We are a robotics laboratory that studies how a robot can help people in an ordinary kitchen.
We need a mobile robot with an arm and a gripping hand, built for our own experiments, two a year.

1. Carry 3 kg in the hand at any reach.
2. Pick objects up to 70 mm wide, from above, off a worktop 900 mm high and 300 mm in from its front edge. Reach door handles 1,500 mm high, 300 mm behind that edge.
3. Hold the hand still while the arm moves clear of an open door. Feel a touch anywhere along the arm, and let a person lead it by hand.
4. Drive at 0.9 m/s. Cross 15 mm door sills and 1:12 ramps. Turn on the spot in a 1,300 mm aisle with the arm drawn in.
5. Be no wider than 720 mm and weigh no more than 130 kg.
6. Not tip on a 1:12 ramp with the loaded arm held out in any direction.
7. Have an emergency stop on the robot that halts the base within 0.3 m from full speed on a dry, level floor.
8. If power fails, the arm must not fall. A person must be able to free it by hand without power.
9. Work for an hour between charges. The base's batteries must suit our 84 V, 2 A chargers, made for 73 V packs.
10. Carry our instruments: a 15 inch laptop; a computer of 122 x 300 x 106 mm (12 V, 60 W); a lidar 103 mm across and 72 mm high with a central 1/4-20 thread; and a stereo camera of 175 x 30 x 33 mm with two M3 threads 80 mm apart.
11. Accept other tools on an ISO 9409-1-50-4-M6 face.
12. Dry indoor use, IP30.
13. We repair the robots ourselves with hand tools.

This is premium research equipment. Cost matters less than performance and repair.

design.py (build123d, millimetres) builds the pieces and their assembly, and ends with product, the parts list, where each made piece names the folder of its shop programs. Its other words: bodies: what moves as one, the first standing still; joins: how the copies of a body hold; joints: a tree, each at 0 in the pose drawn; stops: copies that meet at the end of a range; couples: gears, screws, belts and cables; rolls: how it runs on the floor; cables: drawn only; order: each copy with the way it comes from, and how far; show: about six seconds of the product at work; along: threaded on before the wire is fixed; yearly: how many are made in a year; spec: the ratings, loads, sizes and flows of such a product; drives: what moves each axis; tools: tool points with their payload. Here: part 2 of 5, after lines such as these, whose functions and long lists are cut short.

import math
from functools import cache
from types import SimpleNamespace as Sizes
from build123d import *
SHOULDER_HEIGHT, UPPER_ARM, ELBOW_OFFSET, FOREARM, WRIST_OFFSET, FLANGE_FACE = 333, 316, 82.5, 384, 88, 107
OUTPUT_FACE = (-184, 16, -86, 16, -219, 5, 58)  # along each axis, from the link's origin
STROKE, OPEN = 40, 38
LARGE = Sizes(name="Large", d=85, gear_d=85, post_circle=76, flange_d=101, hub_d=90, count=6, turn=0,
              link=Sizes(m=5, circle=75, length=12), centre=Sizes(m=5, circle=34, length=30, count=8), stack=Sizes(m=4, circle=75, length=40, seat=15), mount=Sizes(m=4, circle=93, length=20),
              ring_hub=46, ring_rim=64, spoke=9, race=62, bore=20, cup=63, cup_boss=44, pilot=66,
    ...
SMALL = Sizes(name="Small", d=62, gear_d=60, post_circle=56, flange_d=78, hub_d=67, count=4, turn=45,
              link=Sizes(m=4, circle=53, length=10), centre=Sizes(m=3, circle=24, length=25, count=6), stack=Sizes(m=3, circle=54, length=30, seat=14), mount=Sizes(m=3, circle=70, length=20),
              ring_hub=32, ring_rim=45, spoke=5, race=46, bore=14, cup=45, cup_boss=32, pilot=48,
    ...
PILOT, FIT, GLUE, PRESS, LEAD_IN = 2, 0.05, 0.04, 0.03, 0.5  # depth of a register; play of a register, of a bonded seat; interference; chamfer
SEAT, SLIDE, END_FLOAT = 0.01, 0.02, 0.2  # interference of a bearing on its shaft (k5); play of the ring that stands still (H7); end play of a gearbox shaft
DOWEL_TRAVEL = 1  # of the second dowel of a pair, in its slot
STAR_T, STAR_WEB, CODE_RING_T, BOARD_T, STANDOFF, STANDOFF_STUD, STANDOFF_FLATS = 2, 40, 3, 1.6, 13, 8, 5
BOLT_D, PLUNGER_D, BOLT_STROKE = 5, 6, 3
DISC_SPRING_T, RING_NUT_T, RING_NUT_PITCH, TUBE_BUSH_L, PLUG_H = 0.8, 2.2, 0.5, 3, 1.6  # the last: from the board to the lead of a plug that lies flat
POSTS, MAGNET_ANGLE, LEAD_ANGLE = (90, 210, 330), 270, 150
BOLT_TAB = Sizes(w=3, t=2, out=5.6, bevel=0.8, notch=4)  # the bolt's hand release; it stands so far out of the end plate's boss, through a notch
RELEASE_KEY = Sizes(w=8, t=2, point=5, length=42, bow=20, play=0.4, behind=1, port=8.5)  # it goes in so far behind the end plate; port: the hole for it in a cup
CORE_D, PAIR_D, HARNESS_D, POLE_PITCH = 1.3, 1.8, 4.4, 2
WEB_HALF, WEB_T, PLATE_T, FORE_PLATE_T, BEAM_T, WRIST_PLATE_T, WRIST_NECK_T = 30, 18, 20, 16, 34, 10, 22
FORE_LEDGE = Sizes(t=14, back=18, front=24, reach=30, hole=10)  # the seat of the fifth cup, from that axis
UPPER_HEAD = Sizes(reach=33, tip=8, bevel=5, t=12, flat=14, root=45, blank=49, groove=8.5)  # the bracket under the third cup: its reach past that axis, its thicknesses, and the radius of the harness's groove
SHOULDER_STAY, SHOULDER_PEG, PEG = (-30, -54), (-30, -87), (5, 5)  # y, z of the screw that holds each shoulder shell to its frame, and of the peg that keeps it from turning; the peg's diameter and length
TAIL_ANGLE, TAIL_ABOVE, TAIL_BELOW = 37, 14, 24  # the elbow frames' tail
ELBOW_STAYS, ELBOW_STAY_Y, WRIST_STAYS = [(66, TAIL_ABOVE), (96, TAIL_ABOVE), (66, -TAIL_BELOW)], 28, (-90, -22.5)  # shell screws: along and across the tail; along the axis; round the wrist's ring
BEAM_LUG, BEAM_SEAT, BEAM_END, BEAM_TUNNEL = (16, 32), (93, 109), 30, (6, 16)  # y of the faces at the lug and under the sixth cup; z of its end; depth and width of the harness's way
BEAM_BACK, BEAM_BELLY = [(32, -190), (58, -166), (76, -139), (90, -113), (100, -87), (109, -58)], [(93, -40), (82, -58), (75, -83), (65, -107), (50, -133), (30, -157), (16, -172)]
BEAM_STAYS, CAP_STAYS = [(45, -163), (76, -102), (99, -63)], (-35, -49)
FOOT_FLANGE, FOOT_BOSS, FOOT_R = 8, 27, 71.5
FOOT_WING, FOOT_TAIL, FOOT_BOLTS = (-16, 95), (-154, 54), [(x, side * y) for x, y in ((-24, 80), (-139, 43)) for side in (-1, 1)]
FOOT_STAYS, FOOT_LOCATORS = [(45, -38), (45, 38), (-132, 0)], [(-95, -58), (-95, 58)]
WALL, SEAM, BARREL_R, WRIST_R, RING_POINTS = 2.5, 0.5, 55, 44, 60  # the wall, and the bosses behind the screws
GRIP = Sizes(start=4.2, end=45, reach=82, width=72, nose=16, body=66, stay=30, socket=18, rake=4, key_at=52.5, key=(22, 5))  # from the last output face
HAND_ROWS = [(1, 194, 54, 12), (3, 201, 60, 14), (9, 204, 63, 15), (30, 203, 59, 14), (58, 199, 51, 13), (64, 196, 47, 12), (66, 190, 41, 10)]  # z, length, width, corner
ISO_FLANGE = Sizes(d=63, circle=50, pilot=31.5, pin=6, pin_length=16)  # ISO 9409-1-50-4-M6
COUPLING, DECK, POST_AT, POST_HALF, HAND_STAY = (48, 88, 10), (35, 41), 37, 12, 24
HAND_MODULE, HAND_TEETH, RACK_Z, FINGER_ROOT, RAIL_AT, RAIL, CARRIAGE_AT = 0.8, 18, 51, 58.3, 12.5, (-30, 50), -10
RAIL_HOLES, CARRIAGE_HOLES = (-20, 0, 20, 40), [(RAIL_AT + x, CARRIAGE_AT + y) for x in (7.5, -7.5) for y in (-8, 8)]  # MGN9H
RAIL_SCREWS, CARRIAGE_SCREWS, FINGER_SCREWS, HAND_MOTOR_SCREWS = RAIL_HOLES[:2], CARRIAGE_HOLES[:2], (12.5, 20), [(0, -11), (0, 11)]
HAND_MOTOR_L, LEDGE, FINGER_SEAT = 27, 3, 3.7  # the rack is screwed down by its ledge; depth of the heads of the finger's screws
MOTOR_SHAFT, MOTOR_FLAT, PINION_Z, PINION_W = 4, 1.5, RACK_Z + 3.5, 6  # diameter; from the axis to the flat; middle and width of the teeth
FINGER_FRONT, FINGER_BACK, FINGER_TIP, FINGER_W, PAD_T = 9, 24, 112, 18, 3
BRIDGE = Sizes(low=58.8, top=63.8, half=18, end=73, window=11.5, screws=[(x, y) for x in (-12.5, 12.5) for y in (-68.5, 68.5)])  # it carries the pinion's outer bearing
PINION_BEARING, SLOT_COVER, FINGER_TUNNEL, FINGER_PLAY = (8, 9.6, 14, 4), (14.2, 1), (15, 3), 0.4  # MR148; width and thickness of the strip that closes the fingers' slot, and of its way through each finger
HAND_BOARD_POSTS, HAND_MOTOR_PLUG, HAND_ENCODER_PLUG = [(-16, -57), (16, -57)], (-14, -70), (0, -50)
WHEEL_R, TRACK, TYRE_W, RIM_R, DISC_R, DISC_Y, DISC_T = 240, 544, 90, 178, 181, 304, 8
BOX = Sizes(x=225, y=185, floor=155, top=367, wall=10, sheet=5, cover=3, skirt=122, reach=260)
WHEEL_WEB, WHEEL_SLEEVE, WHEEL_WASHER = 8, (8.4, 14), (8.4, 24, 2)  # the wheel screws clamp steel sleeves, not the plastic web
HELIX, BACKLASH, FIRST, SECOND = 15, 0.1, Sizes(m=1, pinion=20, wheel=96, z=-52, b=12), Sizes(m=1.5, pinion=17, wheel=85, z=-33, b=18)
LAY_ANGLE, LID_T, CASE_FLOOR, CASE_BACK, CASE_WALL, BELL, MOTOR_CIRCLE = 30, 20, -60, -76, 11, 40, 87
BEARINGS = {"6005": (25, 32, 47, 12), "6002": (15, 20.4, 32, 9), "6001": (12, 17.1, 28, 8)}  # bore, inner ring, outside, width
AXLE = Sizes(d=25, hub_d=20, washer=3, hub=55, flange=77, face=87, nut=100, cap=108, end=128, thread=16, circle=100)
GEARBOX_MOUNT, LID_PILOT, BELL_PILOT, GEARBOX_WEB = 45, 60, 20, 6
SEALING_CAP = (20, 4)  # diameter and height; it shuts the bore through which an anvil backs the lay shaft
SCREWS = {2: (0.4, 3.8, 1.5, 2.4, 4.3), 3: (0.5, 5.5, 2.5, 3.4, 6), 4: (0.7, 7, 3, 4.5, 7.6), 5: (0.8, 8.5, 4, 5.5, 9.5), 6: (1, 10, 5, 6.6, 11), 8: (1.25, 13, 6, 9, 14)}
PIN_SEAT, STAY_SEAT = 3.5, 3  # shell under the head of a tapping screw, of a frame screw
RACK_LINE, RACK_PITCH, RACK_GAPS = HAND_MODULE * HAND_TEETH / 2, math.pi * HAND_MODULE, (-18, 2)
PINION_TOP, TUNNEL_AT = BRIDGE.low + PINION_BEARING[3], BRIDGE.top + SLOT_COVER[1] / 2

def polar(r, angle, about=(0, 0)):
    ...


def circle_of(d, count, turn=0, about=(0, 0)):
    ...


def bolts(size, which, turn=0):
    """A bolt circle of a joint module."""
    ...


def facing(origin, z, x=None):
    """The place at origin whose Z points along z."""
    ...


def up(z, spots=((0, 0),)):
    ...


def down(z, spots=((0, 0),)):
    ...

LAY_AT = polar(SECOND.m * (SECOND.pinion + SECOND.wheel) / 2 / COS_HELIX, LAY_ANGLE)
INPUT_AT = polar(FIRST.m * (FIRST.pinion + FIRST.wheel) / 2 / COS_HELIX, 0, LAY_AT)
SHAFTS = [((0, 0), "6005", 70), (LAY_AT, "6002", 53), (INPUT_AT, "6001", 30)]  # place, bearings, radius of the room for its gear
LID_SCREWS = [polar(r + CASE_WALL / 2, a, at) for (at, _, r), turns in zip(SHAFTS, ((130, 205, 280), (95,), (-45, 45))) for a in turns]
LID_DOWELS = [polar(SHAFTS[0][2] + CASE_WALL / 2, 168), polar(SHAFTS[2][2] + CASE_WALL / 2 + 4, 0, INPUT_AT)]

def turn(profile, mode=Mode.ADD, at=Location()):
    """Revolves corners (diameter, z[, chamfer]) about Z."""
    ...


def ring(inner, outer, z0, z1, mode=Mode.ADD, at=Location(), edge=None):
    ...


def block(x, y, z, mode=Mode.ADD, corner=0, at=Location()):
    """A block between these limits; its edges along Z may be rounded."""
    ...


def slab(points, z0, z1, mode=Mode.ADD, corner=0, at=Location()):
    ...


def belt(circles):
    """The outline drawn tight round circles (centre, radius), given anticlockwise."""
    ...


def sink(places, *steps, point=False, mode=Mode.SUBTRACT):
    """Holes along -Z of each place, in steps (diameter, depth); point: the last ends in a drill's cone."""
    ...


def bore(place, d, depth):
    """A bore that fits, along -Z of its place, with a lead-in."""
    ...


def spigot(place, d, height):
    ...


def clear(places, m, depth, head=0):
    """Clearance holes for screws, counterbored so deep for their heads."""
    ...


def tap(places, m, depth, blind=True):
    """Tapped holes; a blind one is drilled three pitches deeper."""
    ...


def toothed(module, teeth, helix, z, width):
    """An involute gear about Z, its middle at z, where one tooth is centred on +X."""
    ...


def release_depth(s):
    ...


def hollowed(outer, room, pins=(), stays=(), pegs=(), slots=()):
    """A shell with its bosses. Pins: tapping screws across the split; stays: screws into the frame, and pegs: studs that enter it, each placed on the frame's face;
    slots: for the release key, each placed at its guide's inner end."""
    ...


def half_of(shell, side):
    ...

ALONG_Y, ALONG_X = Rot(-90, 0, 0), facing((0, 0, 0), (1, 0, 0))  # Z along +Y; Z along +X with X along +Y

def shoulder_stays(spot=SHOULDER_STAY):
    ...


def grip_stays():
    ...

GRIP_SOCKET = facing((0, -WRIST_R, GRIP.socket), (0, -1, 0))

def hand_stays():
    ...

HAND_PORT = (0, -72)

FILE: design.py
@cache
def hand_shell():
    def body(wall):
        rows = [(z + wall * (1 if k == 0 else 0.6 if k == 1 else -1 if k == len(HAND_ROWS) - 1 else -0.6 if k == len(HAND_ROWS) - 2 else 0), *rest) for k, (z, *rest) in enumerate(HAND_ROWS)]
        with BuildPart() as solid:
            for z, length, width, corner in rows:
                with BuildSketch(Plane.XY.offset(z)):
                    RectangleRounded(width - 2 * wall, length - 2 * wall, corner - wall)
            loft(ruled=True)
        return solid.part
    with BuildPart() as shell:
        add(hollowed(body(0), body(2), stays=hand_stays()))
        block((-COUPLING[0] / 2 - 0.3, COUPLING[0] / 2 + 0.3), (-COUPLING[1] / 2 - 0.3, COUPLING[1] / 2 + 0.3), (0, 6), Mode.SUBTRACT, 10)
        block((-FINGER_W / 2 - FINGER_PLAY, FINGER_W / 2 + FINGER_PLAY), (-STROKE - FINGER_BACK - 2, STROKE + FINGER_BACK + 2), (62, 70), Mode.SUBTRACT, 1)
        block((-SLOT_COVER[0] / 2 - 0.1, SLOT_COVER[0] / 2 + 0.1), (-BRIDGE.end - 0.2, BRIDGE.end + 0.2), (62, BRIDGE.top + SLOT_COVER[1] + 0.1), Mode.SUBTRACT)  # holds the slot cover's ends
        sink(down(0, [HAND_PORT]), (6, 6))
    return shell.part


def make_hand_shell(side):
    return half_of(hand_shell(), side)


# ================================================================ joint modules: Z is the axis, z = 0 the output face
def make_motor_housing(s):
    (bore, inner, outer, width), (seal_d, seal_w) = s.ball, s.seal
    nose = s.teeth + 0.5
    with BuildPart() as housing:
        turn([(seal_d, -nose, 0.3), (s.pilot - FIT, -nose, LEAD_IN), (s.pilot - FIT, -s.housing), (s.d, -s.housing, LEAD_IN), (s.d, -s.housing_end, LEAD_IN),
              (s.stator_d + GLUE, -s.housing_end, LEAD_IN), (s.stator_d + GLUE, -s.stator), (outer + SLIDE, -s.stator, LEAD_IN), (outer + SLIDE, -s.stator + width),
              (inner + 1.2, -s.stator + width), (inner + 1.2, -nose - seal_w), (seal_d, -nose - seal_w)])
        tap(up(-s.housing, bolts(s, s.stack)), s.stack.m, s.stack.seat + s.stack.length - s.housing + 2 * SCREWS[s.stack.m][0])
        tap(down(-s.housing_end, posts(s)), 3, 7)
    return housing.part


def posts(s):
    return [polar(s.post_circle / 2, angle) for angle in POSTS]


def make_end_plate(s):
    bore, inner, outer, width = s.ball
    spring = s.plate + width + 1
    with BuildPart() as plate:
        turn([(outer + SLIDE, -s.plate, LEAD_IN), (s.stator_d, -s.plate, LEAD_IN), (s.stator_d, -s.housing_end), (s.d, -s.housing_end, LEAD_IN), (s.d, -s.plate_rim, LEAD_IN),
              (s.plate_boss, -s.plate_rim), (s.plate_boss, -s.plate_end, 0.3), (inner + 1.2, -s.plate_end, 0.3), (inner + 1.2, -spring), (outer + SLIDE, -spring)])
        clear(up(-s.housing_end, posts(s)), 3, 4)
        sink(up(-s.plate, [polar(s.magnet_at, MAGNET_ANGLE)]), (s.magnet_d + 0.1, 12))
        block((-BOLT_TAB.notch / 2, BOLT_TAB.notch / 2), (-s.d / 2, -s.magnet_at), (-s.plate_end, -s.plate_rim), Mode.SUBTRACT)
        sink(up(-s.plate, [polar(s.lead_at, LEAD_ANGLE)]), (s.lead_d, 12))
    return plate.part


def shaft_end(s):
    return s.plate_end + 1 + STAR_T + DISC_SPRING_T + RING_NUT_T


def make_rotor_shaft(s):
    """Its nose runs in the clamp ring's seal, which keeps the gear's grease out of its bore. Its rear end is threaded for the ring nut that clamps the brake star."""
    d, star, (nose_d, _, seal_w) = s.shaft_d + SEAT, s.plate_end + 1, s.nose_seal
    tip, cam = s.clamp - seal_w + 0.5, s.gear + 0.5
    with BuildPart() as shaft:
        turn([(s.shaft_bore, -tip, 0.2), (nose_d + SEAT, -tip, 0.4), (nose_d + SEAT, -cam), (s.shaft_d - 1 + PRESS, -cam, 0.2), (s.shaft_d - 1 + PRESS, -s.teeth), (d, -s.teeth, 0.15), (d, -s.stator),
              (s.shaft_middle - GLUE, -s.stator, 0.3), (s.shaft_middle - GLUE, -s.plate, 0.3), (d, -s.plate), (d, -star, 0.2), (s.star_seat, -star),
              (s.star_seat, -shaft_end(s), 0.3), (s.shaft_bore, -shaft_end(s), 0.2)])
    return shaft.part


def make_brake_star(s):
    """Three webs whose hollow flanks meet the bolt. A disc spring presses it on the shaft's shoulder, where it slips at 1.3 N m (small: 0.3):
    half as much again as holds the rated load, and less than the gear bears in a sudden stop."""
    hub = s.magnet_at - 5.5
    with BuildPart() as star:
        with BuildSketch():
            Circle(hub)
            for angle in (30, 150, 270):
                Polygon((0, 0), polar(2 * s.star_r, angle + 60 - STAR_WEB / 2 - 4), polar(2 * s.star_r, angle + 60 + STAR_WEB / 2 + 4), align=None)
            Circle(s.star_r, mode=Mode.INTERSECT)
            for angle in (90, 210, 330):
                with Locations(*[polar(s.magnet_at - 1, angle + side * (STAR_WEB / 2 + math.degrees(3.5 / s.magnet_at))) for side in (-1, 1)]):
                    Circle(3.5, mode=Mode.SUBTRACT)
                with Locations(polar(s.magnet_at - 0.8, angle), polar(s.magnet_at - 4.8, angle)):
                    Circle(1, mode=Mode.SUBTRACT)
            Circle(s.star_seat / 2 + 0.1, mode=Mode.SUBTRACT)
        extrude(amount=STAR_T)
    return star.part


def make_mount_flange(s):
    with BuildPart() as flange:
        turn([(s.d + FIT, -s.bearing + PILOT, 0.3), (s.flange_d, -s.bearing + PILOT, LEAD_IN), (s.flange_d, -s.gear - PILOT, LEAD_IN), (s.gear_d + FIT, -s.gear - PILOT, 0.3),
              (s.gear_d + FIT, -s.gear), (s.cup + 3, -s.gear), (s.cup + 3, -s.bearing), (s.d + FIT, -s.bearing)])
        clear(up(0, bolts(s, s.stack)), s.stack.m, s.housing)
        clear(up(0, bolts(s, s.mount)), s.mount.m, s.housing)
    return flange.part


def make_torque_ring(s):
    """All torque passes from the hub to the rim through four spokes. Shear gauges sit at the middle of each, where the bending from the link's weight is nil."""
    rim, corner = s.ring - 1, 2.6 if s is LARGE else 2.1
    with BuildPart() as sensor:
        turn([(s.tube_d - 2, -1, LEAD_IN), (s.ring_rim, -1), (s.ring_rim, 0), (s.d, 0, LEAD_IN), (s.d, -rim, LEAD_IN), (s.ring_hub, -rim), (s.ring_hub, -s.ring),
              (s.bore - FIT, -s.ring), (s.bore - FIT, -s.ring - PILOT, 0.3), (s.tube_d - 2, -s.ring - PILOT, LEAD_IN)])
        with BuildSketch() as windows:
            Circle(s.ring_rim / 2 - 0.3)
            Circle(s.ring_hub / 2 + 0.3, mode=Mode.SUBTRACT)
            for angle in (0, 90):
                Rectangle(s.d, s.spoke, angle, mode=Mode.SUBTRACT)
            fillet(windows.vertices(), corner)
        extrude(amount=-s.ring, mode=Mode.SUBTRACT)
        tap(up(0, bolts(s, s.link)), s.link.m, s.ring, blind=False)
        clear(up(0, centre_bolts(s)), s.centre.m, s.ring + 1, head=s.centre.m + 1.4)
    return sensor.part


def centre_bolts(s):
    return circle_of(s.centre.circle, s.centre.count, 180 / s.centre.count)


def make_clamp_ring(s):
    with BuildPart() as clamp:
        ring(s.tube_d + GLUE, s.cup_boss, -s.clamp, -s.boss, edge=0.3)
        sink(down(-s.clamp), s.nose_seal[1:])
        chamfer(clamp.edges().group_by(Axis.Z)[0].sort_by(SortBy.RADIUS)[0], 0.3)
        tap(up(0, centre_bolts(s)), s.centre.m, s.gear, blind=False)
    return clamp.part


def make_cable_tube(s):
    """It carries the output's code ring: centred in the flexspline's bore in front, and in a bush next to the read head behind."""
    with BuildPart() as tube:
        ring(s.tube_d - 2, s.tube_d, -s.tube_end, PILOT - s.bearing)
    return tube.part


def make_tube_bush(s):
    middle = -s.board - BOARD_T / 2
    with BuildPart() as bush:
        ring(s.tube_d + SLIDE + SEAT, s.tube_d + 2 - GLUE, middle - TUBE_BUSH_L / 2, middle + TUBE_BUSH_L / 2, edge=0.3)
    return bush.part


def make_cable_liner(s):
    """It keeps the harness off the metal from the torque ring to past the tube's end."""
    return make_ring(s.tube_d - 3, s.tube_d - 2.1, -s.tube_end - 0.5, -1)


def make_cable_bush(s):
    """Slit along one side: it is closed round the harness and grips it, so that the joint twists the free length in the tube and not the plugs."""
    with BuildPart() as bush:
        ring(HARNESS_D, s.tube_d + 1.5, 0, s.hub_t, edge=LEAD_IN)
    return bush.part


def make_lead_sleeve(s):
    return make_ring(s.lead_d - 0.9, s.lead_d - GLUE, -s.plate_end, -s.plate)


def seat_bolts(s, sides=(-1, 1)):
    return [(x, side * s.seat.off) for side in sides for x in s.seat.across]


def dowel_holes(s, places, unreamed=0.1):
    """Reamed for half a dowel's length, in the face on which a cup stands."""
    d, length = s.seat.dowel
    sink(places, (d, length / 2 + 1.5 - unreamed), (d - 0.2, length / 2 + 1.5), point=True)


def dowel_slot(d, dowels, z0, z1):
    """The first dowel of a pair sets the place. The second only sets the angle, in a slot that points at the first."""
    (x0, y0), (x1, y1) = dowels
    with BuildSketch(Plane.XY.offset(z0)) as plan:
        with Locations((x1, y1)):
            SlotCenterToCenter(DOWEL_TRAVEL, d + SLIDE, rotation=math.degrees(math.atan2(y1 - y0, x1 - x0)))
    extrude(plan.sketch, z1 - z0, mode=Mode.SUBTRACT)


def dowel_room(s):
    return s.seat.dowel[1] / 2 + 1


def make_joint_cup(s):
    """Carries a module by its flange, and is screwed to the link's frame by its floor."""
    top, collar = s.gear + PILOT, s.gear + PILOT + 12
    with BuildPart() as cup:
        turn([(s.d + 0.1, -top, LEAD_IN), (s.flange_d, -top, LEAD_IN), (s.flange_d, -collar, LEAD_IN), (s.hub_d, -collar), (s.hub_d, -s.bottom, 1),
              (s.window[1] - 2, -s.bottom), (s.window[1] - 2, -s.floor), (s.d + 0.1, -s.floor)])
        with BuildSketch(Plane.XY.offset(-s.floor)):
            SlotOverall(*s.window)
        extrude(amount=-20, mode=Mode.SUBTRACT)
        tap(up(-top, bolts(s, s.mount)), s.mount.m, s.mount.length - top + s.bearing - PILOT + 1.2)
        clear(up(-s.floor, seat_bolts(s)), s.seat.m, 20, head=s.seat.m + 0.4)
        sink(up(-s.floor, s.seat.dowels[:1]), (s.seat.dowel[0], 20))
        dowel_slot(s.seat.dowel[0], s.seat.dowels, -s.bottom, dowel_room(s) - s.bottom)
        sink([facing((0, -s.hub_d / 2, -release_depth(s)), (0, -1, 0))], (RELEASE_KEY.port, s.hub_d - s.d))
    return cup.part


def make_joint_board(s):
    """Parts face the rear; z = 0 is the side toward the motor."""
    with BuildPart() as board:
        ring(s.tube_d + 2, s.d - 0.4, 0, BOARD_T)
        sink(up(BOARD_T, [(x, -y) for x, y in posts(s)]), (3.2, BOARD_T))
    return board.part


def make_ring(inner, outer, z0, z1):
    """A plain ring or tube."""
    with BuildPart() as piece:
        ring(inner, outer, z0, z1)
    return piece.part


def make_stator(s):
    with BuildPart() as stator:
        turn([(s.rotor_d + 1.4, -s.stator - 3), (s.rotor_d + 4, -s.stator - 3), (s.rotor_d + 4, -s.stator), (s.stator_d, -s.stator, LEAD_IN), (s.stator_d, -s.stator_end + 3), (s.stator_d - 2, -s.stator_end + 3),
              (s.stator_d - 2, -s.stator_end), (s.rotor_d + 4, -s.stator_end), (s.rotor_d + 4, -s.stator_end + 3), (s.rotor_d + 1.4, -s.stator_end + 3)])
    return stator.part


def make_magnet_ring(s):
    return make_ring(s.shaft_middle, s.rotor_d, -s.stator_end + 3, -s.stator - 3)


def make_shaft_seal(s):
    return make_ring(s.shaft_d, s.seal[0], -s.teeth - 0.5 - s.seal[1], -s.teeth - 0.5)


def make_nose_seal(s):
    inner, outer, width = s.nose_seal
    return make_ring(inner, outer, -s.clamp, width - s.clamp)


def make_wave_spring(s):
    bore, inner, outer, width = s.ball
    return make_ring(outer - 4.5, outer - 0.4, -s.plate - width - 1, -s.plate - width)


def make_disc_spring(s):
    return make_ring(s.star_seat + 0.2, s.disc_spring[0], RING_NUT_T - shaft_end(s), RING_NUT_T + DISC_SPRING_T - shaft_end(s))


def make_rotor_code_ring(s):
    """Its steel hub is the ring nut that sets the disc spring; a pin wrench turns it."""
    with BuildPart() as nut:
        ring(s.star_seat, s.shaft_d + 10, -shaft_end(s), RING_NUT_T - shaft_end(s))
        sink(down(-shaft_end(s), circle_of(s.star_seat + 4, 2)), (1.5, 1.4))
    return nut.part


def make_output_code_ring(s):
    return make_ring(s.tube_d, s.tube_d + 7, -s.tube_end + 1, -s.tube_end + 1 + CODE_RING_T)


def make_wave_generator(s):
    return make_ring(s.shaft_d - 1, s.cup - 1.5, -s.teeth, -s.gear - 0.5)


def make_race(sizes, outer):
    """A ring of a deep-groove ball bearing; the row of balls is the ridge on the inner one"""
    bore, middle, outside, width = sizes
    far, near = (outside, middle + 0.1) if outer else (bore, middle)
    with BuildPart() as race:
        turn([(far, 0), (far, width), (near, width), (near, width / 2 + 1.2), (near + 2.4, width / 2), (near, width / 2 - 1.2), (near, 0)])
    return race.part


def make_roller_race(s, outer):
    with BuildPart() as race:
        if outer:
            turn([(s.race + 0.1, -s.ring - 0.5), (s.d, -s.ring - 0.5, 0.3), (s.d, -s.bearing, 0.3), (s.race + 0.1, -s.bearing), *vee(s, 0.1)[::-1]])
            sink(up(-s.ring - 0.5, bolts(s, s.stack)), (SCREWS[s.stack.m][1] + 0.2, s.stack.seat - s.ring - 0.5), (SCREWS[s.stack.m][3], s.bearing))
        else:
            turn([(s.bore, -s.ring), (s.race, -s.ring), *vee(s, 0), (s.race, -s.bearing), (s.bore, -s.bearing)])
            clear(up(0, centre_bolts(s)), s.centre.m, s.gear)
    return race.part


def vee(s, play):
    middle = -(s.ring + s.bearing) / 2
    return [(s.race + play, middle + 3), (s.race + play - 6, middle), (s.race + play, middle - 3)]


def make_ring_gear(s):
    with BuildPart() as gear:
        turn([(s.cup, -s.gear), (s.gear_d, -s.gear, 0.3), (s.gear_d, -s.housing, 0.3), (s.pilot, -s.housing), (s.pilot, -s.teeth), (s.cup, -s.teeth)])
        clear(up(0, bolts(s, s.stack)), s.stack.m, s.stator)
    return gear.part


def make_flexspline(s):
    with BuildPart() as cup:
        turn([(s.tube_d + SLIDE, -s.bearing + PILOT), (s.bore - FIT, -s.bearing + PILOT), (s.bore - FIT, -s.bearing), (s.cup_boss, -s.bearing), (s.cup_boss, -s.boss + 0.6), (s.cup - 0.2, -s.boss + 0.6),
              (s.cup - 0.2, -s.teeth), (s.cup - 1.4, -s.teeth), (s.cup - 1.4, -s.boss), (s.tube_d + SLIDE, -s.boss, LEAD_IN)])
        clear(up(0, centre_bolts(s)), s.centre.m, s.gear)
    return cup.part


def make_brake_magnet(s):
    """A pulse of 20 W pulls the bolt in with 0.7 N or more, against a spring of 0.3 N; 1 W then holds it."""
    with BuildPart() as magnet:
        turn([(0, -s.plate), (s.magnet_d, -s.plate, 0.3), (s.magnet_d, -s.plate_end), (BOLT_D + 0.1, -s.plate_end), (BOLT_D + 0.1, 1.5 - s.plate_end),
              (PLUNGER_D + 0.1, 1.5 - s.plate_end), (PLUNGER_D + 0.1, -s.plate - 1), (0, -s.plate - 1)])
        block((-BOLT_TAB.w / 2 - 0.1, BOLT_TAB.w / 2 + 0.1), (-s.magnet_d, 0), (-s.plate_end, -s.plate_rim), Mode.SUBTRACT)
    return magnet.part


def make_brake_bolt(s):
    """Without power its spring drives it between the webs; the release key then wedges it back by its tab."""
    collar, tab = 1.5 + BOLT_STROKE - s.plate_end, BOLT_TAB
    end = s.magnet_at - s.plate_boss / 2 - tab.out
    with BuildPart() as bolt:
        turn([(0, -s.plate - 1), (PLUNGER_D, -s.plate - 1), (PLUNGER_D, collar), (BOLT_D, collar), (BOLT_D, -s.plate_end - 0.5, 0.3), (0, -s.plate_end - 0.5)])
        slab([(0, collar), (end, collar), (end, collar - tab.t + tab.bevel), (end + tab.bevel, collar - tab.t), (0, collar - tab.t)], -tab.w / 2, tab.w / 2, at=ALONG_X)
    return bolt.part


def make_release_key():
    """Pushed into a joint's slot, it lifts the bolt without power, so that the link can be moved by hand; drawn out, it lets the bolt fall in again.
    It stops when the bolt is home, short of the star. Its shoulders lie on X."""
    key = RELEASE_KEY
    side = [(key.w / 2, key.point - key.length), (key.w / 2, 0), (key.bow / 2, 0), (key.bow / 2, key.bow)]
    with BuildPart() as blade:
        with BuildSketch() as plan:
            Polygon((0, -key.length), *side, *[(-x, y) for x, y in side[::-1]], align=None)
            fillet(plan.vertices().group_by(Axis.Y)[-1], key.bow / 3)
            fillet(plan.vertices().group_by(Axis.Y)[0], 0.6)
            with Locations((0, key.bow / 2)):
                Circle(key.w / 2 + 0.5, mode=Mode.SUBTRACT)
        extrude(amount=key.t)
    return blade.part


def make_gauge_foil(s):
    with BuildPart() as foil:
        with BuildSketch(Plane.XY.offset(-1)):
            for angle in (0, 90):
                Rectangle(s.ring_rim - 2, s.spoke - 1, angle)
            Circle(s.ring_hub / 2 + 3)
            Circle(s.ring_hub / 2 - 0.5, mode=Mode.SUBTRACT)
        extrude(amount=0.2)
    return foil.part


def make_standoff():
    with BuildPart() as post:
        with BuildSketch():
            RegularPolygon(STANDOFF_FLATS / 2, 6, major_radius=False)
        extrude(amount=STANDOFF)
        ring(0, 3, -STANDOFF_STUD, 0)
        sink(up(STANDOFF), (3, 7))
    return post.part


# ================================================================ link frames
def output_seat(s, height):
    """The register and the bolt holes by which a frame sits on a torque ring."""
    bore(down(-PILOT)[0], s.d + FIT, PILOT)
    sink(up(height), (s.tube_d + 1.5, height))
    clear(up(height, bolts(s, s.link)), s.link.m, height, head=height - s.hub_t + s.link.m + 0.5)


def module_seat(s, thickness):
    """The bore and the threads by which a frame carries a module's flange."""
    bore(Location(), s.d + 0.1, thickness)
    tap(up(0, bolts(s, s.mount)), s.mount.m, thickness, blind=False)


def lug_bolts(s, y):
    return [facing((x, y, z), (0, 1, 0)) for x, z in s.lug.spots]


def ring_and_web(centre, d, web, blend):
    with BuildSketch() as plan:
        Polygon(*web, align=None)
        with Locations(centre):
            Circle(d / 2)
        fillet([v for v in plan.vertices() if abs(math.dist((v.X, v.Y), centre) - d / 2) < 0.01 and len([e for e in plan.edges().filter_by(GeomType.LINE) if e.distance_to(v) < 0.01])], blend)
    return plan.sketch


def make_link_hub(s):
    with BuildPart() as hub:
        ring(0, s.hub_d, -PILOT, s.hub_t)
        output_seat(s, s.hub_t)
        block((-s.lug.half, s.lug.half), (s.lug.inner, s.lug.face), (s.hub_t, s.lug.top), corner=2)
        tap(lug_bolts(s, s.lug.face), s.lug.m, s.lug.face - s.lug.inner, blind=False)
    return hub.part


def shell_holes(in_frame):
    """For the screws and pegs of the shoulder shells; in_frame gives the frame's y, z of a shell's."""
    tap(shoulder_stays(in_frame(*SHOULDER_STAY)), 3, 8)
    sink(shoulder_stays(in_frame(*SHOULDER_PEG)), (PEG[0] + 0.2, PEG[1] + 0.5), point=True)


# A ring frame lies with its module's axis on Z and the flange on z = 0; X is the link's.
def make_shoulder_frame():
    s, foot = LARGE, OUTPUT_FACE[0] + LARGE.hub_t
    with BuildPart() as frame:
        extrude(ring_and_web((0, 0), s.flange_d, [(-WEB_HALF, 0), (WEB_HALF, 0), (WEB_HALF, -foot), (-WEB_HALF, -foot)], 12), WEB_T, dir=(0, 0, -1))
        module_seat(s, WEB_T)
        clear(down(-WEB_T, [(x, -OUTPUT_FACE[0] - z) for x, z in s.lug.spots]), s.lug.m, WEB_T, head=6.5)
        shell_holes(lambda y, z: (-z, y + s.lug.face))
    return frame.part


def make_upper_arm_frame(shaped=True):
    """Its head is a bracket that carries the third cup on both rows of screws. Not shaped: the head is still a square block."""
    s, head, end = LARGE, UPPER_HEAD, UPPER_ARM + OUTPUT_FACE[2] - LARGE.bottom
    inner, tip = PLATE_T - WEB_T, -OUTPUT_FACE[1] - head.reach
    on_seat = lambda spots: [facing((x, -end, y - OUTPUT_FACE[1]), (0, -1, 0)) for x, y in spots]
    with BuildPart() as frame:
        extrude(Pos(0, 0, PLATE_T) * ring_and_web((0, 0), s.hub_d, [(-WEB_HALF, 0), (-WEB_HALF, -end), (WEB_HALF, -end), (WEB_HALF, 0)], 12), WEB_T, dir=(0, 0, -1))
        ring(0, s.hub_d, -PILOT, PLATE_T - WEB_T)
        output_seat(s, PLATE_T)
        ring(0, 56, 8, PLATE_T, Mode.SUBTRACT)
        with BuildSketch(Plane.YZ.shift_origin((0, -end, 0))) as side:
            slope = [(head.tip, tip), (head.t, tip + head.bevel), (head.t, tip + head.flat), (head.root, inner)] if shaped else [(head.blank, tip)]
            Polygon((0, PLATE_T), (0, tip), *slope, (head.blank, inner), (head.blank, PLATE_T), align=None)
            if shaped:
                fillet([side.vertices().sort_by_distance(corner)[0] for corner in slope[-2:]], head.groove)
                with Locations((0, -OUTPUT_FACE[1])):
                    Circle(head.groove, mode=Mode.SUBTRACT)
        extrude(amount=WEB_HALF, both=True)
        tap(on_seat(seat_bolts(s, (1,))), s.seat.m, 13)
        tap(on_seat(seat_bolts(s, (-1,))), s.seat.m, head.t, blind=False)
        dowel_holes(s, on_seat(s.seat.dowels))
        shell_holes(lambda y, z: (z, -y - OUTPUT_FACE[1]))
    return frame.part


def tail_edge(off, x):
    """The height of an edge of the elbow frames' tail at x, both from the elbow's axis."""
    return x * math.tan(math.radians(TAIL_ANGLE)) + off / math.cos(math.radians(TAIL_ANGLE))


def tail_stays(z, flip=1):
    return [facing((x, flip * y, z), (nx, flip * ny, 0)) for along, off in ELBOW_STAYS
            for (x, y), (nx, ny) in [(polar(off, TAIL_ANGLE + 90, polar(-along, TAIL_ANGLE)), polar(math.copysign(1, off), TAIL_ANGLE + 90))]]


def make_elbow_frame():
    s, foot = LARGE, OUTPUT_FACE[2] + LARGE.hub_t
    back, front = -ELBOW_OFFSET - 24, -ELBOW_OFFSET + 27
    web = [(back, foot), (front, foot), (front, tail_edge(-TAIL_BELOW, front)), (0, tail_edge(-TAIL_BELOW, 0)), (0, tail_edge(TAIL_ABOVE, 0)), (back, tail_edge(TAIL_ABOVE, back))]
    with BuildPart() as frame:
        with BuildSketch() as plan:
            add(ring_and_web((0, 0), s.flange_d, web, 6.5))
            fillet([v for v in plan.vertices() if abs(v.X - front) < 0.01 and v.Y > foot + 1], 6.5)
        extrude(amount=WEB_T, dir=(0, 0, -1))
        module_seat(s, WEB_T)
        clear(down(-WEB_T, [(x - ELBOW_OFFSET, OUTPUT_FACE[2] + z) for x, z in s.lug.spots]), s.lug.m, WEB_T, head=6.5)
        tap(tail_stays(s.lug.face - ELBOW_STAY_Y), 3, 8)
    return frame.part

def make_forearm_frame():
    """Its ledge carries the fifth cup on both sides of the axis."""
    s, end, ledge = LARGE, FOREARM + OUTPUT_FACE[4] - SMALL.bottom, FORE_LEDGE
    back, front = -ELBOW_OFFSET - ledge.back, (-end + TAIL_BELOW / math.cos(math.radians(TAIL_ANGLE))) / math.tan(math.radians(TAIL_ANGLE))
    knee = (ledge.t - end - tail_edge(TAIL_ABOVE, 0)) / math.tan(math.radians(TAIL_ANGLE))
    web = [(back, end), (back, end - ledge.t), (knee, end - ledge.t), (0, -tail_edge(TAIL_ABOVE, 0)), (0, -tail_edge(-TAIL_BELOW, 0)), (front, end)]
    on_seat = lambda spots: [facing((-x - ELBOW_OFFSET, end, y - OUTPUT_FACE[3]), (0, 1, 0)) for x, y in spots]
    with BuildPart() as frame:
        with BuildSketch(Plane.XY.offset(-PILOT)) as plan:
            add(ring_and_web((0, 0), s.hub_d, web, 8))
            fillet([v for v in plan.vertices() if abs(v.X - knee) < 0.01], 8.5)
        extrude(amount=FORE_PLATE_T + PILOT, dir=(0, 0, 1))
        block((back, ledge.front - ELBOW_OFFSET), (end - ledge.t, end), (-ledge.reach - OUTPUT_FACE[3], -PILOT))
        output_seat(s, FORE_PLATE_T)
        ring(0, 56, s.hub_t, FORE_PLATE_T, Mode.SUBTRACT)
        tap(on_seat(seat_bolts(SMALL)), SMALL.seat.m, 8.6)
        dowel_holes(SMALL, on_seat(SMALL.seat.dowels))
        sink(on_seat([(-SMALL.loop_at, 0)]), (ledge.hole, ledge.t))
        tap(tail_stays(ELBOW_STAY_Y - OUTPUT_FACE[3], -1), 3, 8)
    return frame.part


def make_forearm_beam():
    """It lies on its side: X and Y are the link's y and z."""
    s, foot, (seat, back), (deep, wide) = SMALL, OUTPUT_FACE[4] + SMALL.hub_t, BEAM_SEAT, BEAM_TUNNEL
    on_seat = lambda spots: [facing((seat, y, x), (-1, 0, 0)) for x, y in spots]
    with BuildPart() as beam:
        with BuildSketch(Plane.XY.offset(-BEAM_T / 2)) as plan:
            Polygon((BEAM_LUG[0], foot), (BEAM_LUG[1], foot), *BEAM_BACK, (back, BEAM_END), (seat, BEAM_END), *BEAM_BELLY, align=None)
            fillet([v for v in plan.vertices() if foot < v.Y < BEAM_END], 12)
            with Locations((seat, 0)):
                RectangleRounded(2 * deep, wide, deep - 0.5, mode=Mode.SUBTRACT)
        extrude(amount=BEAM_T, dir=(0, 0, 1))
        clear([facing((BEAM_LUG[1], OUTPUT_FACE[4] + z, x), (1, 0, 0)) for x, z in s.lug.spots], s.lug.m, 20)
        tap(on_seat(seat_bolts(s)), s.seat.m, back - seat, blind=False)
        dowel_holes(s, on_seat(s.seat.dowels))
        tap([facing((back, z, 0), (1, 0, 0)) for z in CAP_STAYS], 3, 8)
        tap(up(BEAM_T / 2, BEAM_STAYS) + down(-BEAM_T / 2, BEAM_STAYS), 3, 8)
    return beam.part


def make_wrist_frame():
    """The neck and the near half of the ring are thick; the lug lies against the neck's step."""
    s, low, high = SMALL, OUTPUT_FACE[5] + SMALL.hub_t, OUTPUT_FACE[5] + SMALL.lug.top - 1
    back, holes = -WRIST_OFFSET - s.lug.half, bolts(s, s.mount)
    with BuildPart() as frame:
        extrude(ring_and_web((0, 0), s.flange_d, [(back, low), (0, low), (0, high), (back, high)], 6.5), WRIST_NECK_T, dir=(0, 0, -1))
        for span in ((back, s.lug.half + 0.2 - WRIST_OFFSET), (-s.lug.half - 4, s.flange_d)):
            block(span, (-s.flange_d, s.flange_d), (-WRIST_NECK_T, -WRIST_PLATE_T), Mode.SUBTRACT)
        bore(Location(), s.d + 0.1, WRIST_NECK_T)
        tap(up(0, [at for at in holes if at[0] > 0]), s.mount.m, WRIST_PLATE_T, blind=False)
        tap(up(0, [at for at in holes if at[0] < 0]), s.mount.m, WRIST_PLATE_T)
        clear(up(0, [(x - WRIST_OFFSET, OUTPUT_FACE[5] + z) for x, z in s.lug.spots]), s.lug.m, WRIST_PLATE_T)
        tap([facing((*polar(s.flange_d / 2, angle), -WRIST_PLATE_T / 2), (*polar(1, angle), 0), (0, 0, 1)) for angle in WRIST_STAYS], 3, 9, blind=False)
    return frame.part


def make_foot_plate():
    (wing_x, wing_y), (tail_x, tail_y), r = FOOT_WING, FOOT_TAIL, 10
    with BuildPart() as plate:
        extrude(belt([((0, 0), FOOT_R), ((wing_x, wing_y - r), r), ((tail_x + r, tail_y - r), r), ((tail_x + r, r - tail_y), r), ((wing_x, r - wing_y), r)]), FOOT_FLANGE, dir=(0, 0, 1))
        ring(0, LARGE.hub_d, FOOT_FLANGE, FOOT_BOSS)
        block((-60, 60), (-14, 14), (FOOT_FLANGE, FOOT_BOSS), Mode.SUBTRACT)  # way for the harness
        tap(up(FOOT_BOSS, seat_bolts(LARGE)), LARGE.seat.m, 13)
        dowel_holes(LARGE, up(FOOT_BOSS, LARGE.seat.dowels), unreamed=1)
        clear(up(FOOT_FLANGE, FOOT_BOLTS), 8, FOOT_FLANGE)
        clear(up(FOOT_FLANGE, FOOT_LOCATORS), 5, FOOT_FLANGE)
        sink(down(0, FOOT_STAYS), (6, FOOT_FLANGE - PIN_SEAT), (3.2, FOOT_FLANGE))
    return plate.part


def make_wrist_band():
    with BuildPart() as band:
        ring(SMALL.flange_d + 0.1, 2 * WRIST_R - 1, -SMALL.gear - PILOT, -SMALL.bearing + PILOT, edge=LEAD_IN)
    return band.part


FLANGE_TURN = 22.5  # between the torque ring's bolts and the tool's
FLANGE_L = FLANGE_FACE - OUTPUT_FACE[6]
FLANGE_PIN = polar(ISO_FLANGE.circle / 2, 45)


def make_tool_flange():
    s, iso = SMALL, ISO_FLANGE
    with BuildPart() as flange:
        turn([(s.d + FIT, 0), (s.d + FIT, -6.5, LEAD_IN), (2 * WRIST_R - 1, -6.5, LEAD_IN), (2 * WRIST_R - 1, GRIP.start - 0.2, LEAD_IN), (GRIP.body, GRIP.start - 0.2), (GRIP.body, GRIP.end, LEAD_IN),
              (iso.d, GRIP.end), (iso.d, FLANGE_L, LEAD_IN), (iso.pilot, FLANGE_L, LEAD_IN), (iso.pilot, 0, LEAD_IN)])
        clear(up(FLANGE_L, bolts(s, s.link, FLANGE_TURN)), s.link.m, FLANGE_L, head=FLANGE_L - 23.5)
        tap(up(FLANGE_L, circle_of(iso.circle, 4)), 6, 10)
        sink(up(FLANGE_L, [FLANGE_PIN]), (iso.pin, iso.pin_length - 5), (iso.pin - 0.2, iso.pin_length - 4), point=True)
        tap(grip_stays(), 3, 8)
        sink([GRIP_SOCKET], (8, WRIST_R - 10))
    return flange.part


def make_socket(thread, flange, out, behind, bore):
    """A round panel socket; z = 0 is the panel's face."""
    with BuildPart() as socket:
        turn([(0, -behind), (thread, -behind), (thread, 0), (flange, 0), (flange, 2, LEAD_IN), (thread, 2), (thread, out, LEAD_IN), (bore, out), (bore, 2), (0, 2)])
    return socket.part


def make_plug(d, length):
    with BuildPart() as plug:
        turn([(0, 0), (d - 5, 0), (d - 5, 8.1), (d, 8.1), (d, length * 0.45, 1), (d - 3, length * 0.45), (d - 3, length * 0.75), (d - 1, length * 0.75), (d - 1, length * 0.9), (d - 8, length), (0, length)])
    return plug.part


def make_nut(m, across, height):
    with BuildPart() as nut:
        with BuildSketch():
            RegularPolygon(across / 2, 6, major_radius=False)
            Circle(m / 2, mode=Mode.SUBTRACT)
        extrude(amount=height)
    return nut.part


def make_button():
    with BuildPart() as button:
        turn([(0, -8), (12, -8), (12, 0), (19, 0), (19, 1.6, 1), (0, 1.6)])
    return button.part


def make_grip_key():
    """The oblong key on the grip; its smoked cap lights up while the arm is free to be guided."""
    with BuildPart() as key:
        for more, height in ((-0.2, -8), (2, 1)):
            with BuildSketch():
                SlotOverall(GRIP.key[0] + more, GRIP.key[1] + more)
            extrude(amount=height)
    return key.part


# ================================================================ hand: z from the flange face, fingers along Y
def make_hand_coupling():
    (width, length, height), iso = COUPLING, ISO_FLANGE
    with BuildPart() as coupling:
        block((-width / 2, width / 2), (-length / 2, length / 2), (0, height), corner=10)
        spigot(down(0)[0], iso.pilot, 3)
        ring(0, 34, DECK[0] - HAND_MOTOR_L - 1, height, Mode.SUBTRACT)
        clear(up(height, circle_of(iso.circle, 2, 90)), 6, height, head=6.3)
        tap(up(height, [(0, -POST_AT), (0, POST_AT)]), 4, height, blind=False)
        dowel_slot(iso.pin, [(0, 0), FLANGE_PIN], 0, height)  # the spigot sets the place
    return coupling.part


def rail_screws():
    return [(side * RAIL_AT, side * y) for side in (-1, 1) for y in RAIL_SCREWS]


def make_hand_frame():
    (top, under), stop = DECK, STROKE + FINGER_BACK
    with BuildPart() as frame:
        block((-20, 20), (-BRIDGE.end, BRIDGE.end), (top, under), corner=3)
        for side in (-1, 1):
            block((-POST_HALF, POST_HALF), (side * (POST_AT - 6), side * (POST_AT + 6)), (COUPLING[2], top), corner=2)
            block((-17, 17), (side * stop, side * BRIDGE.end), (under, BRIDGE.low), corner=1)
        tap(up(BRIDGE.low, BRIDGE.screws), 3, 7.5)
        clear(up(under, [(0, -POST_AT), (0, POST_AT)]), 4, under, head=4.4)
        clear(up(under, HAND_MOTOR_SCREWS), 3, under - top, head=3.2)
        sink(up(under), (10.1, under - top))
        tap(up(under, rail_screws()), 3, under - top, blind=False)
        tap(up(under, HAND_BOARD_POSTS), 3, under - top, blind=False)
        tap(hand_stays(), 3, 6)
    return frame.part


def make_hand_bridge():
    """It spans the racks from one end stop to the other, so that the pinion runs between two bearings. The fingers stand through its windows."""
    b, (_, inner, outer, width) = BRIDGE, PINION_BEARING
    with BuildPart() as bridge:
        block((-b.half, b.half), (-b.end, b.end), (b.low, b.top), corner=3)
        for side in (-1, 1):
            block((-b.window, b.window), (side * (FINGER_FRONT - FINGER_PLAY), side * (STROKE + FINGER_BACK + FINGER_PLAY)), (b.low, b.top), Mode.SUBTRACT, 2.6)
        bore(down(b.low)[0], outer + SLIDE, width)
        sink(up(b.top), (round(inner + 2), b.top - b.low))
        clear(up(b.top, b.screws), 3, b.top - b.low, head=3.2)
    return bridge.part


def make_slot_cover():
    """It lies on the bridge and runs through both fingers, and leaves 2.3 of the slot open on each side."""
    with BuildPart() as strip:
        block((-SLOT_COVER[0] / 2, SLOT_COVER[0] / 2), (-BRIDGE.end, BRIDGE.end), (0, SLOT_COVER[1]), corner=1)
    return strip.part


def make_hand_motor():
    with BuildPart() as motor:
        turn([(0, DECK[0] - HAND_MOTOR_L), (32, DECK[0] - HAND_MOTOR_L, 1), (32, DECK[0], LEAD_IN), (10, DECK[0]), (10, DECK[0] + 2), (4.1, DECK[0] + 2), (4.1, DECK[0] - 8), (0, DECK[0] - 8)])
        sink(up(DECK[0], HAND_MOTOR_SCREWS), (3, 6))
    return motor.part


def make_hand_motor_shaft():
    with BuildPart() as shaft:
        ring(0, MOTOR_SHAFT, DECK[0] - 8, PINION_TOP)
        block((MOTOR_FLAT, MOTOR_SHAFT), (-MOTOR_SHAFT, MOTOR_SHAFT), (RACK_Z + 0.5, BRIDGE.top), Mode.SUBTRACT)
    return shaft.part


def make_hand_pinion():
    """Its bore takes the flat of the motor's shaft; its hub runs in the bridge's bearing."""
    hub, shoulder = PINION_BEARING[0] - SLIDE, PINION_BEARING[1] - 0.2
    with BuildPart() as pinion:
        toothed(HAND_MODULE, HAND_TEETH, 0, PINION_Z, PINION_W)
        turn([(0, PINION_Z), (shoulder, PINION_Z), (shoulder, BRIDGE.low), (hub, BRIDGE.low), (hub, PINION_TOP, 0.3), (0, PINION_TOP)])
        with BuildSketch(Plane.XY.offset(RACK_Z)):
            Circle((MOTOR_SHAFT + GLUE) / 2)
            split(bisect_by=Plane.YZ.offset(MOTOR_FLAT + GLUE / 2), keep=Keep.BOTTOM)
        extrude(amount=BRIDGE.top - RACK_Z, mode=Mode.SUBTRACT)
    return pinion.part


def make_finger_rack(teeth=True):
    """y = 0 is the finger's gripping face."""
    tips, slope, tab = RACK_LINE - HAND_MODULE, math.tan(math.radians(20)), FINGER_FRONT
    gap = lambda x: RACK_PITCH / 4 + BACKLASH / 2 + (RACK_LINE - x) * slope
    with BuildPart() as rack:
        with BuildSketch(Plane.XY.offset(RACK_Z)) as plan:
            Polygon((tips, -STROKE - 8), (23, -STROKE - 8), (23, FINGER_BACK), (-5.5, FINGER_BACK), (-5.5, tab), (tips + 3, tab), (tips + 3, tab - 4.8), (tips, tab - 4.8), align=None)
            fillet([v for v in plan.vertices() if abs(v.X - tips - 3) < 0.01], 2.2)
        extrude(amount=7, dir=(0, 0, 1))
        block((-5.5, tips), (tab, FINGER_BACK), (RACK_Z, FINGER_ROOT))
        block((16.5, 24), (-STROKE - 9, FINGER_BACK + 1), (RACK_Z + LEDGE, FINGER_ROOT), Mode.SUBTRACT)
        block((-6, 24), (tab - 1, FINGER_BACK + 1), (RACK_Z, RACK_Z + 0.5), Mode.SUBTRACT)  # it passes over the other finger's carriage
        for y in [k * RACK_PITCH for k in range(*RACK_GAPS) if teeth]:
            deep, wide = RACK_LINE + 1.25 * HAND_MODULE, tips - 0.1
            slab([(wide, y - gap(wide)), (deep, y - gap(deep)), (deep, y + gap(deep)), (wide, y + gap(wide))], RACK_Z, FINGER_ROOT, Mode.SUBTRACT)
        clear(up(RACK_Z + LEDGE, CARRIAGE_SCREWS), 3, LEDGE)
        clear(down(RACK_Z, [(0, y) for y in FINGER_SCREWS]), 3, 8, head=FINGER_SEAT)
    return rack.part


PAD_AT = FINGER_TIP - FINGER_W / 2


def make_finger():
    """It lies on its side: X and Y are the hand's y and z."""
    with BuildPart() as finger:
        with BuildSketch(Plane.XY.offset(-FINGER_W / 2)) as plan:
            Polygon((FINGER_FRONT, FINGER_ROOT), (FINGER_BACK, FINGER_ROOT), (FINGER_BACK, 76), (11, 94), (11, FINGER_TIP), (PAD_T, FINGER_TIP), (PAD_T, 86), (FINGER_FRONT, 74), align=None)
            fillet([v for v in plan.vertices() if FINGER_ROOT < v.Y < FINGER_TIP], 7)
        extrude(amount=FINGER_W, dir=(0, 0, 1))
        with BuildSketch(Plane.YZ):
            with Locations((TUNNEL_AT, 0)):
                SlotOverall(*FINGER_TUNNEL, rotation=90)
        extrude(amount=FINGER_BACK, mode=Mode.SUBTRACT)
        tap([facing((y, FINGER_ROOT, 0), (0, -1, 0)) for y in FINGER_SCREWS], 3, TUNNEL_AT - FINGER_ROOT, blind=False)
        clear([facing((11, PAD_AT, 0), (1, 0, 0))], 2, 11)
    return finger.part


def make_finger_pad():
    with BuildPart() as pad:
        block((-FINGER_W / 2, FINGER_W / 2), (-FINGER_W / 2, FINGER_W / 2), (0, PAD_T), corner=2)
        sink(up(PAD_T), (2, PAD_T - 0.4))
    return pad.part


def make_guide_rail():
    with BuildPart() as rail:
        block((RAIL_AT - 4.5, RAIL_AT + 4.5), RAIL, (DECK[1], DECK[1] + 6.5))
        for side in (-1, 1):
            block((RAIL_AT + side * 3.6, RAIL_AT + side * 5), RAIL, (DECK[1] + 3.4, DECK[1] + 5.2), Mode.SUBTRACT)
        clear(up(DECK[1] + 6.5, [(RAIL_AT, y) for y in RAIL_HOLES]), 3, 7, head=3.5)
    return rail.part


def make_guide_carriage():
    along = (CARRIAGE_AT - 19.95, CARRIAGE_AT + 19.95)
    with BuildPart() as carriage:
        block((RAIL_AT - 10, RAIL_AT + 10), along, (DECK[1] + 2, RACK_Z))
        block((RAIL_AT - 4.55, RAIL_AT + 4.55), along, (DECK[1], DECK[1] + 6.55), Mode.SUBTRACT)
        for side in (-1, 1):
            block((RAIL_AT + side * 3.65, RAIL_AT + side * 5), along, (DECK[1] + 3.45, DECK[1] + 5.15))
        sink(up(RACK_Z, CARRIAGE_HOLES), (3, 3.5))
    return carriage.part


def make_grommet():
    """For a hole of 6 in a wall of 2."""
    with BuildPart() as grommet:
        turn([(4, -1.5), (9, -1.5, 0.5), (9, 0), (6, 0), (6, 2), (9, 2), (9, 3.5, 0.5), (4, 3.5)])
    return grommet.part


HAND_BOARD = ((-20, 20), (-93, -47))


def make_hand_board():
    with BuildPart() as board:
        block(*HAND_BOARD, (0, BOARD_T), corner=3)
        sink(up(BOARD_T, HAND_BOARD_POSTS), (3.2, BOARD_T))
    return board.part


# ================================================================ wheel drives: X along the robot, Y up, Z outward from the side plate's inner face
def gearbox_outline():
    (axle, _, big), (lay, _, middle), (motor, _, small) = SHAFTS
    return belt([(axle, big + CASE_WALL), (motor, MOTOR_CIRCLE / 2 + 6), (lay, middle + CASE_WALL)])


def bearing_seats(place, end_float=0):
    for at, name, _ in SHAFTS:
        _, inner, outer, width = BEARINGS[name]
        bore(place(at)[0], outer + SLIDE, width + end_float)
        sink(place(at), (round(inner + 3), width + 1))


def gearbox_pocket(face, depth, *bosses):
    """Thins the case's floor or the lid to a web, but for a rib that joins the three bearing seats."""
    (axle, _, big), (lay, _, middle), (motor, _, small) = SHAFTS
    corner = 6.5
    room = belt([(at, r - 1 - corner) for at, r in ((axle, big), (motor, small), (lay, middle))])
    ribs = [belt([(at, r + corner) for at, r in circles]) for circles in ([(axle, 31), (motor, MOTOR_CIRCLE / 2 + 6)], *bosses)]
    with BuildSketch(Plane.XY.offset(face)) as plan:
        add(room)
        add(ribs, mode=Mode.SUBTRACT)
        offset(amount=corner)
    extrude(plan.sketch, abs(depth), dir=(0, 0, depth), mode=Mode.SUBTRACT)


def motor_bolts():
    return circle_of(MOTOR_CIRCLE, 3, 0, INPUT_AT)


def make_gearbox_case():
    (axle, _, big), (lay, _, middle), (motor, _, small) = SHAFTS
    with BuildPart() as case:
        extrude(Pos(0, 0, CASE_BACK) * gearbox_outline(), -LID_T - CASE_BACK, dir=(0, 0, 1))
        extrude(Pos(0, 0, CASE_FLOOR) * belt([(axle, big), (motor, small), (lay, middle)]), -CASE_FLOOR, dir=(0, 0, 1), mode=Mode.SUBTRACT)
        gearbox_pocket(CASE_FLOOR, CASE_BACK + GEARBOX_WEB - CASE_FLOOR)
        bearing_seats(lambda at: up(CASE_FLOOR, [at]))
        sink(down(CASE_BACK, [INPUT_AT]), (BELL_PILOT, 16))
        sink(down(CASE_BACK, [LAY_AT]), (SEALING_CAP[0], CASE_FLOOR - CASE_BACK))
        tap(down(CASE_BACK, motor_bolts()), 5, 9)
        tap(up(-LID_T, LID_SCREWS), 5, 12)
        sink(up(-LID_T, LID_DOWELS), (5, 8), (4.8, 9), point=True)
    return case.part


def gearbox_bolts():
    return circle_of(2 * GEARBOX_MOUNT, 4, 45)


def make_gearbox_lid():
    with BuildPart() as lid:
        extrude(gearbox_outline(), LID_T, dir=(0, 0, -1))
        gearbox_pocket(-LID_T, LID_T - GEARBOX_WEB, [(at, 8) for at in gearbox_bolts()])
        spigot(Location(), LID_PILOT, 3)
        bearing_seats(lambda at: down(-LID_T, [at]), END_FLOAT)
        bore(up(3)[0], 40, 7)
        sink(up(3), (35, LID_T + 3))
        clear(up(0, LID_SCREWS), 5, LID_T, head=5.5)
        tap(up(0, gearbox_bolts()), 6, 12)
        sink(up(0, LID_DOWELS[:1]), (5, LID_T))
        dowel_slot(5, LID_DOWELS, -LID_T, -LID_T / 2)
    return lid.part


KEYS = {"axle": (8, 7, 20, SECOND.z + 2, AXLE.d), "hub": (6, 6, 36, 75, AXLE.hub_d), "lay": (5, 5, 12, FIRST.z, 17)}  # DIN 6885: width, height, length, z, shaft


def make_key(which):
    width, height, length, z, d = KEYS[which]
    with BuildPart() as key:
        with BuildSketch(Plane.YZ.offset(d / 2 - 0.6 * height)):
            with Locations((0, z)):
                SlotOverall(length, width, rotation=90)
        extrude(amount=height)
    return key.part


def keyway(which):
    width, height, length, z, d = KEYS[which]
    block((0, d / 2 + 0.4 * height + 0.2), (-width / 2, width / 2), (z - 100, z + 100), Mode.SUBTRACT)


AXLE_RELIEF = (AXLE.nut - AXLE.washer - 1, AXLE.nut - 1)


def make_axle():
    d, gear, low = AXLE.d + SEAT, SECOND.z - SECOND.b / 2, CASE_FLOOR - BEARINGS["6005"][3]
    shoulder, (relief, thread) = AXLE.hub - AXLE.washer, AXLE_RELIEF
    with BuildPart() as axle:
        turn([(0, low), (d, low, LEAD_IN), (d, CASE_FLOOR), (30, CASE_FLOOR, LEAD_IN), (30, gear, LEAD_IN), (d, gear), (d, shoulder, 0.3), (AXLE.hub_d - 0.02, shoulder), (AXLE.hub_d - 0.02, relief, LEAD_IN),
              (13.6, relief), (13.6, thread), (AXLE.thread, thread), (AXLE.thread, AXLE.end, 1.2), (0, AXLE.end)])
        for which in ("axle", "hub"):
            add(make_key(which), mode=Mode.SUBTRACT)
    return axle.part


def make_lay_shaft():
    d, width = BEARINGS["6002"][0] + SEAT, BEARINGS["6002"][3]
    with BuildPart() as shaft:
        toothed(SECOND.m, SECOND.pinion, -HELIX, SECOND.z, SECOND.b + 4)
        turn([(0, CASE_FLOOR - width), (d, CASE_FLOOR - width, LEAD_IN), (d, CASE_FLOOR), (17 - 0.02, CASE_FLOOR, 0.3), (17 - 0.02, SECOND.z), (19, SECOND.z), (19, -LID_T, 0.3), (d, -LID_T), (d, width - LID_T, LEAD_IN), (0, width - LID_T)])
        add(make_key("lay"), mode=Mode.SUBTRACT)
    return shaft.part


def make_input_shaft():
    d, width = BEARINGS["6001"][0] + SEAT, BEARINGS["6001"][3]
    with BuildPart() as shaft:
        toothed(FIRST.m, FIRST.pinion, HELIX, FIRST.z, FIRST.b + 2)
        turn([(0, CASE_BACK - 18), (10, CASE_BACK - 18, LEAD_IN), (10, CASE_FLOOR - width - 2), (d, CASE_FLOOR - width - 2, LEAD_IN), (d, CASE_FLOOR), (16, CASE_FLOOR), (16, -LID_T, 0.3), (d, -LID_T), (d, width - LID_T, LEAD_IN), (0, width - LID_T)])
    return shaft.part


def make_first_wheel():
    with BuildPart() as wheel:
        toothed(FIRST.m, FIRST.wheel, -HELIX, FIRST.z, FIRST.b)
        ring(0, 20, CASE_FLOOR, FIRST.z)
        ring(0, 30, FIRST.z, SECOND.z - SECOND.b / 2 - 2)
        ring(0, 17, -100, 0, Mode.SUBTRACT)
        sink(up(0, circle_of(62, 6, 30)), (20, 100))
        keyway("lay")
    return wheel.part


def make_second_wheel():
    with BuildPart() as wheel:
        toothed(SECOND.m, SECOND.wheel, HELIX, SECOND.z, SECOND.b)
        ring(0, 42, SECOND.z, -LID_T - 1)
        ring(0, 31.8, SECOND.z, -LID_T)  # bears on the bearing's inner ring only
        ring(0, AXLE.d + 0.03, -100, 0, Mode.SUBTRACT)
        sink(up(0, circle_of(82, 8, 22.5)), (25, 100))
        keyway("axle")
    return wheel.part


def make_motor_bell():
    with BuildPart() as bell:
        turn([(13, CASE_BACK + 3), (BELL_PILOT - FIT, CASE_BACK + 3, 1), (BELL_PILOT - FIT, CASE_BACK), (MOTOR_CIRCLE + 11, CASE_BACK, LEAD_IN), (MOTOR_CIRCLE + 11, CASE_BACK - BELL, LEAD_IN),
              (76 + FIT, CASE_BACK - BELL, LEAD_IN), (76 + FIT, CASE_BACK - 3), (13, CASE_BACK - 3)])
        clear(up(CASE_BACK, circle_of(MOTOR_CIRCLE, 3)), 5, BELL)
        sink([facing((0, MOTOR_CIRCLE / 2 + 6, z), (0, 1, 0)) for z in (MOTOR_FACE + 10, CASE_BACK - 10)], (7, 16))  # a key reaches the coupling's two clamp screws through these
    return bell.part


MOTOR_FACE, MOTOR_L = CASE_BACK - BELL, 112


def make_wheel_motor():
    with BuildPart() as motor:
        turn([(10.1, MOTOR_FACE + PILOT), (76, MOTOR_FACE + PILOT), (76, MOTOR_FACE), (MOTOR_CIRCLE + 11, MOTOR_FACE), (MOTOR_CIRCLE + 11, MOTOR_FACE - 8), (76, MOTOR_FACE - 8),
              (76, MOTOR_FACE - MOTOR_L + 16, 2), (50, MOTOR_FACE - MOTOR_L + 16), (50, MOTOR_FACE - MOTOR_L, 2), (0, MOTOR_FACE - MOTOR_L), (0, MOTOR_FACE - 60), (10.1, MOTOR_FACE - 60)])
        clear(up(MOTOR_FACE, circle_of(MOTOR_CIRCLE, 3)), 5, 8)
    return motor.part


def make_wheel_motor_shaft():
    return make_ring(0, 10, MOTOR_FACE - 60, MOTOR_FACE + 18)


def make_motor_coupling():
    with BuildPart() as coupling:
        ring(10, 30, MOTOR_FACE + 5, CASE_BACK - 5, edge=LEAD_IN)
    return coupling.part


def make_axle_seal():
    return make_ring(AXLE.d, 40, -4, 3)


def make_sealing_cap():
    d, height = SEALING_CAP
    with BuildPart() as cap:
        turn([(0, 0), (d, 0), (d, height, LEAD_IN), (d - 3, height), (d - 3, 1.5), (0, 1.5)])
    return cap.part


def wheel_bolts():
    return circle_of(AXLE.circle, 5, 90)


def make_wheel_hub():
    """It is clamped between two hardened washers, at 80 N m on the nut."""
    end = AXLE.nut - AXLE.washer
    with BuildPart() as hub:
        turn([(AXLE.hub_d, AXLE.hub, LEAD_IN), (46, AXLE.hub, 1), (46, AXLE.flange - 2), (AXLE.circle + 22, AXLE.flange - 2, 1), (AXLE.circle + 22, AXLE.face, LEAD_IN), (50 - FIT, AXLE.face), (50 - FIT, end, 1), (AXLE.hub_d, end, LEAD_IN)])
        tap(up(AXLE.face, wheel_bolts()), 8, 14, blind=False)
        keyway("hub")
    return hub.part


TYRE_AT, DISC_AT = TRACK / 2 - BOX.y, DISC_Y - BOX.y


def make_rim():
    half = DISC_AT - TYRE_AT
    with BuildPart() as rim:
        turn([(50, AXLE.face), (2 * RIM_R - 12, AXLE.face), (2 * RIM_R - 12, TYRE_AT - half), (2 * DISC_R + 8, TYRE_AT - half), (2 * DISC_R + 8, TYRE_AT - half + 4), (2 * RIM_R, TYRE_AT - half + 4), (2 * RIM_R, DISC_AT - 4),
              (2 * DISC_R + 8, DISC_AT - 4), (2 * DISC_R + 8, DISC_AT), (2 * RIM_R - 12, DISC_AT), (2 * RIM_R - 12, AXLE.face + WHEEL_WEB), (50, AXLE.face + WHEEL_WEB)])
        sink(up(DISC_AT, wheel_bolts()), (WHEEL_SLEEVE[1] - 2 * PRESS, 40))
        sink(up(DISC_AT, circle_of(240, 5, 54)), (84, 40))
    return rim.part


def make_wheel_sleeve():
    with BuildPart() as sleeve:
        turn([(WHEEL_SLEEVE[0], 0), (WHEEL_SLEEVE[1], 0, 0.3), (WHEEL_SLEEVE[1], WHEEL_WEB, 0.3), (WHEEL_SLEEVE[0], WHEEL_WEB)])
    return sleeve.part
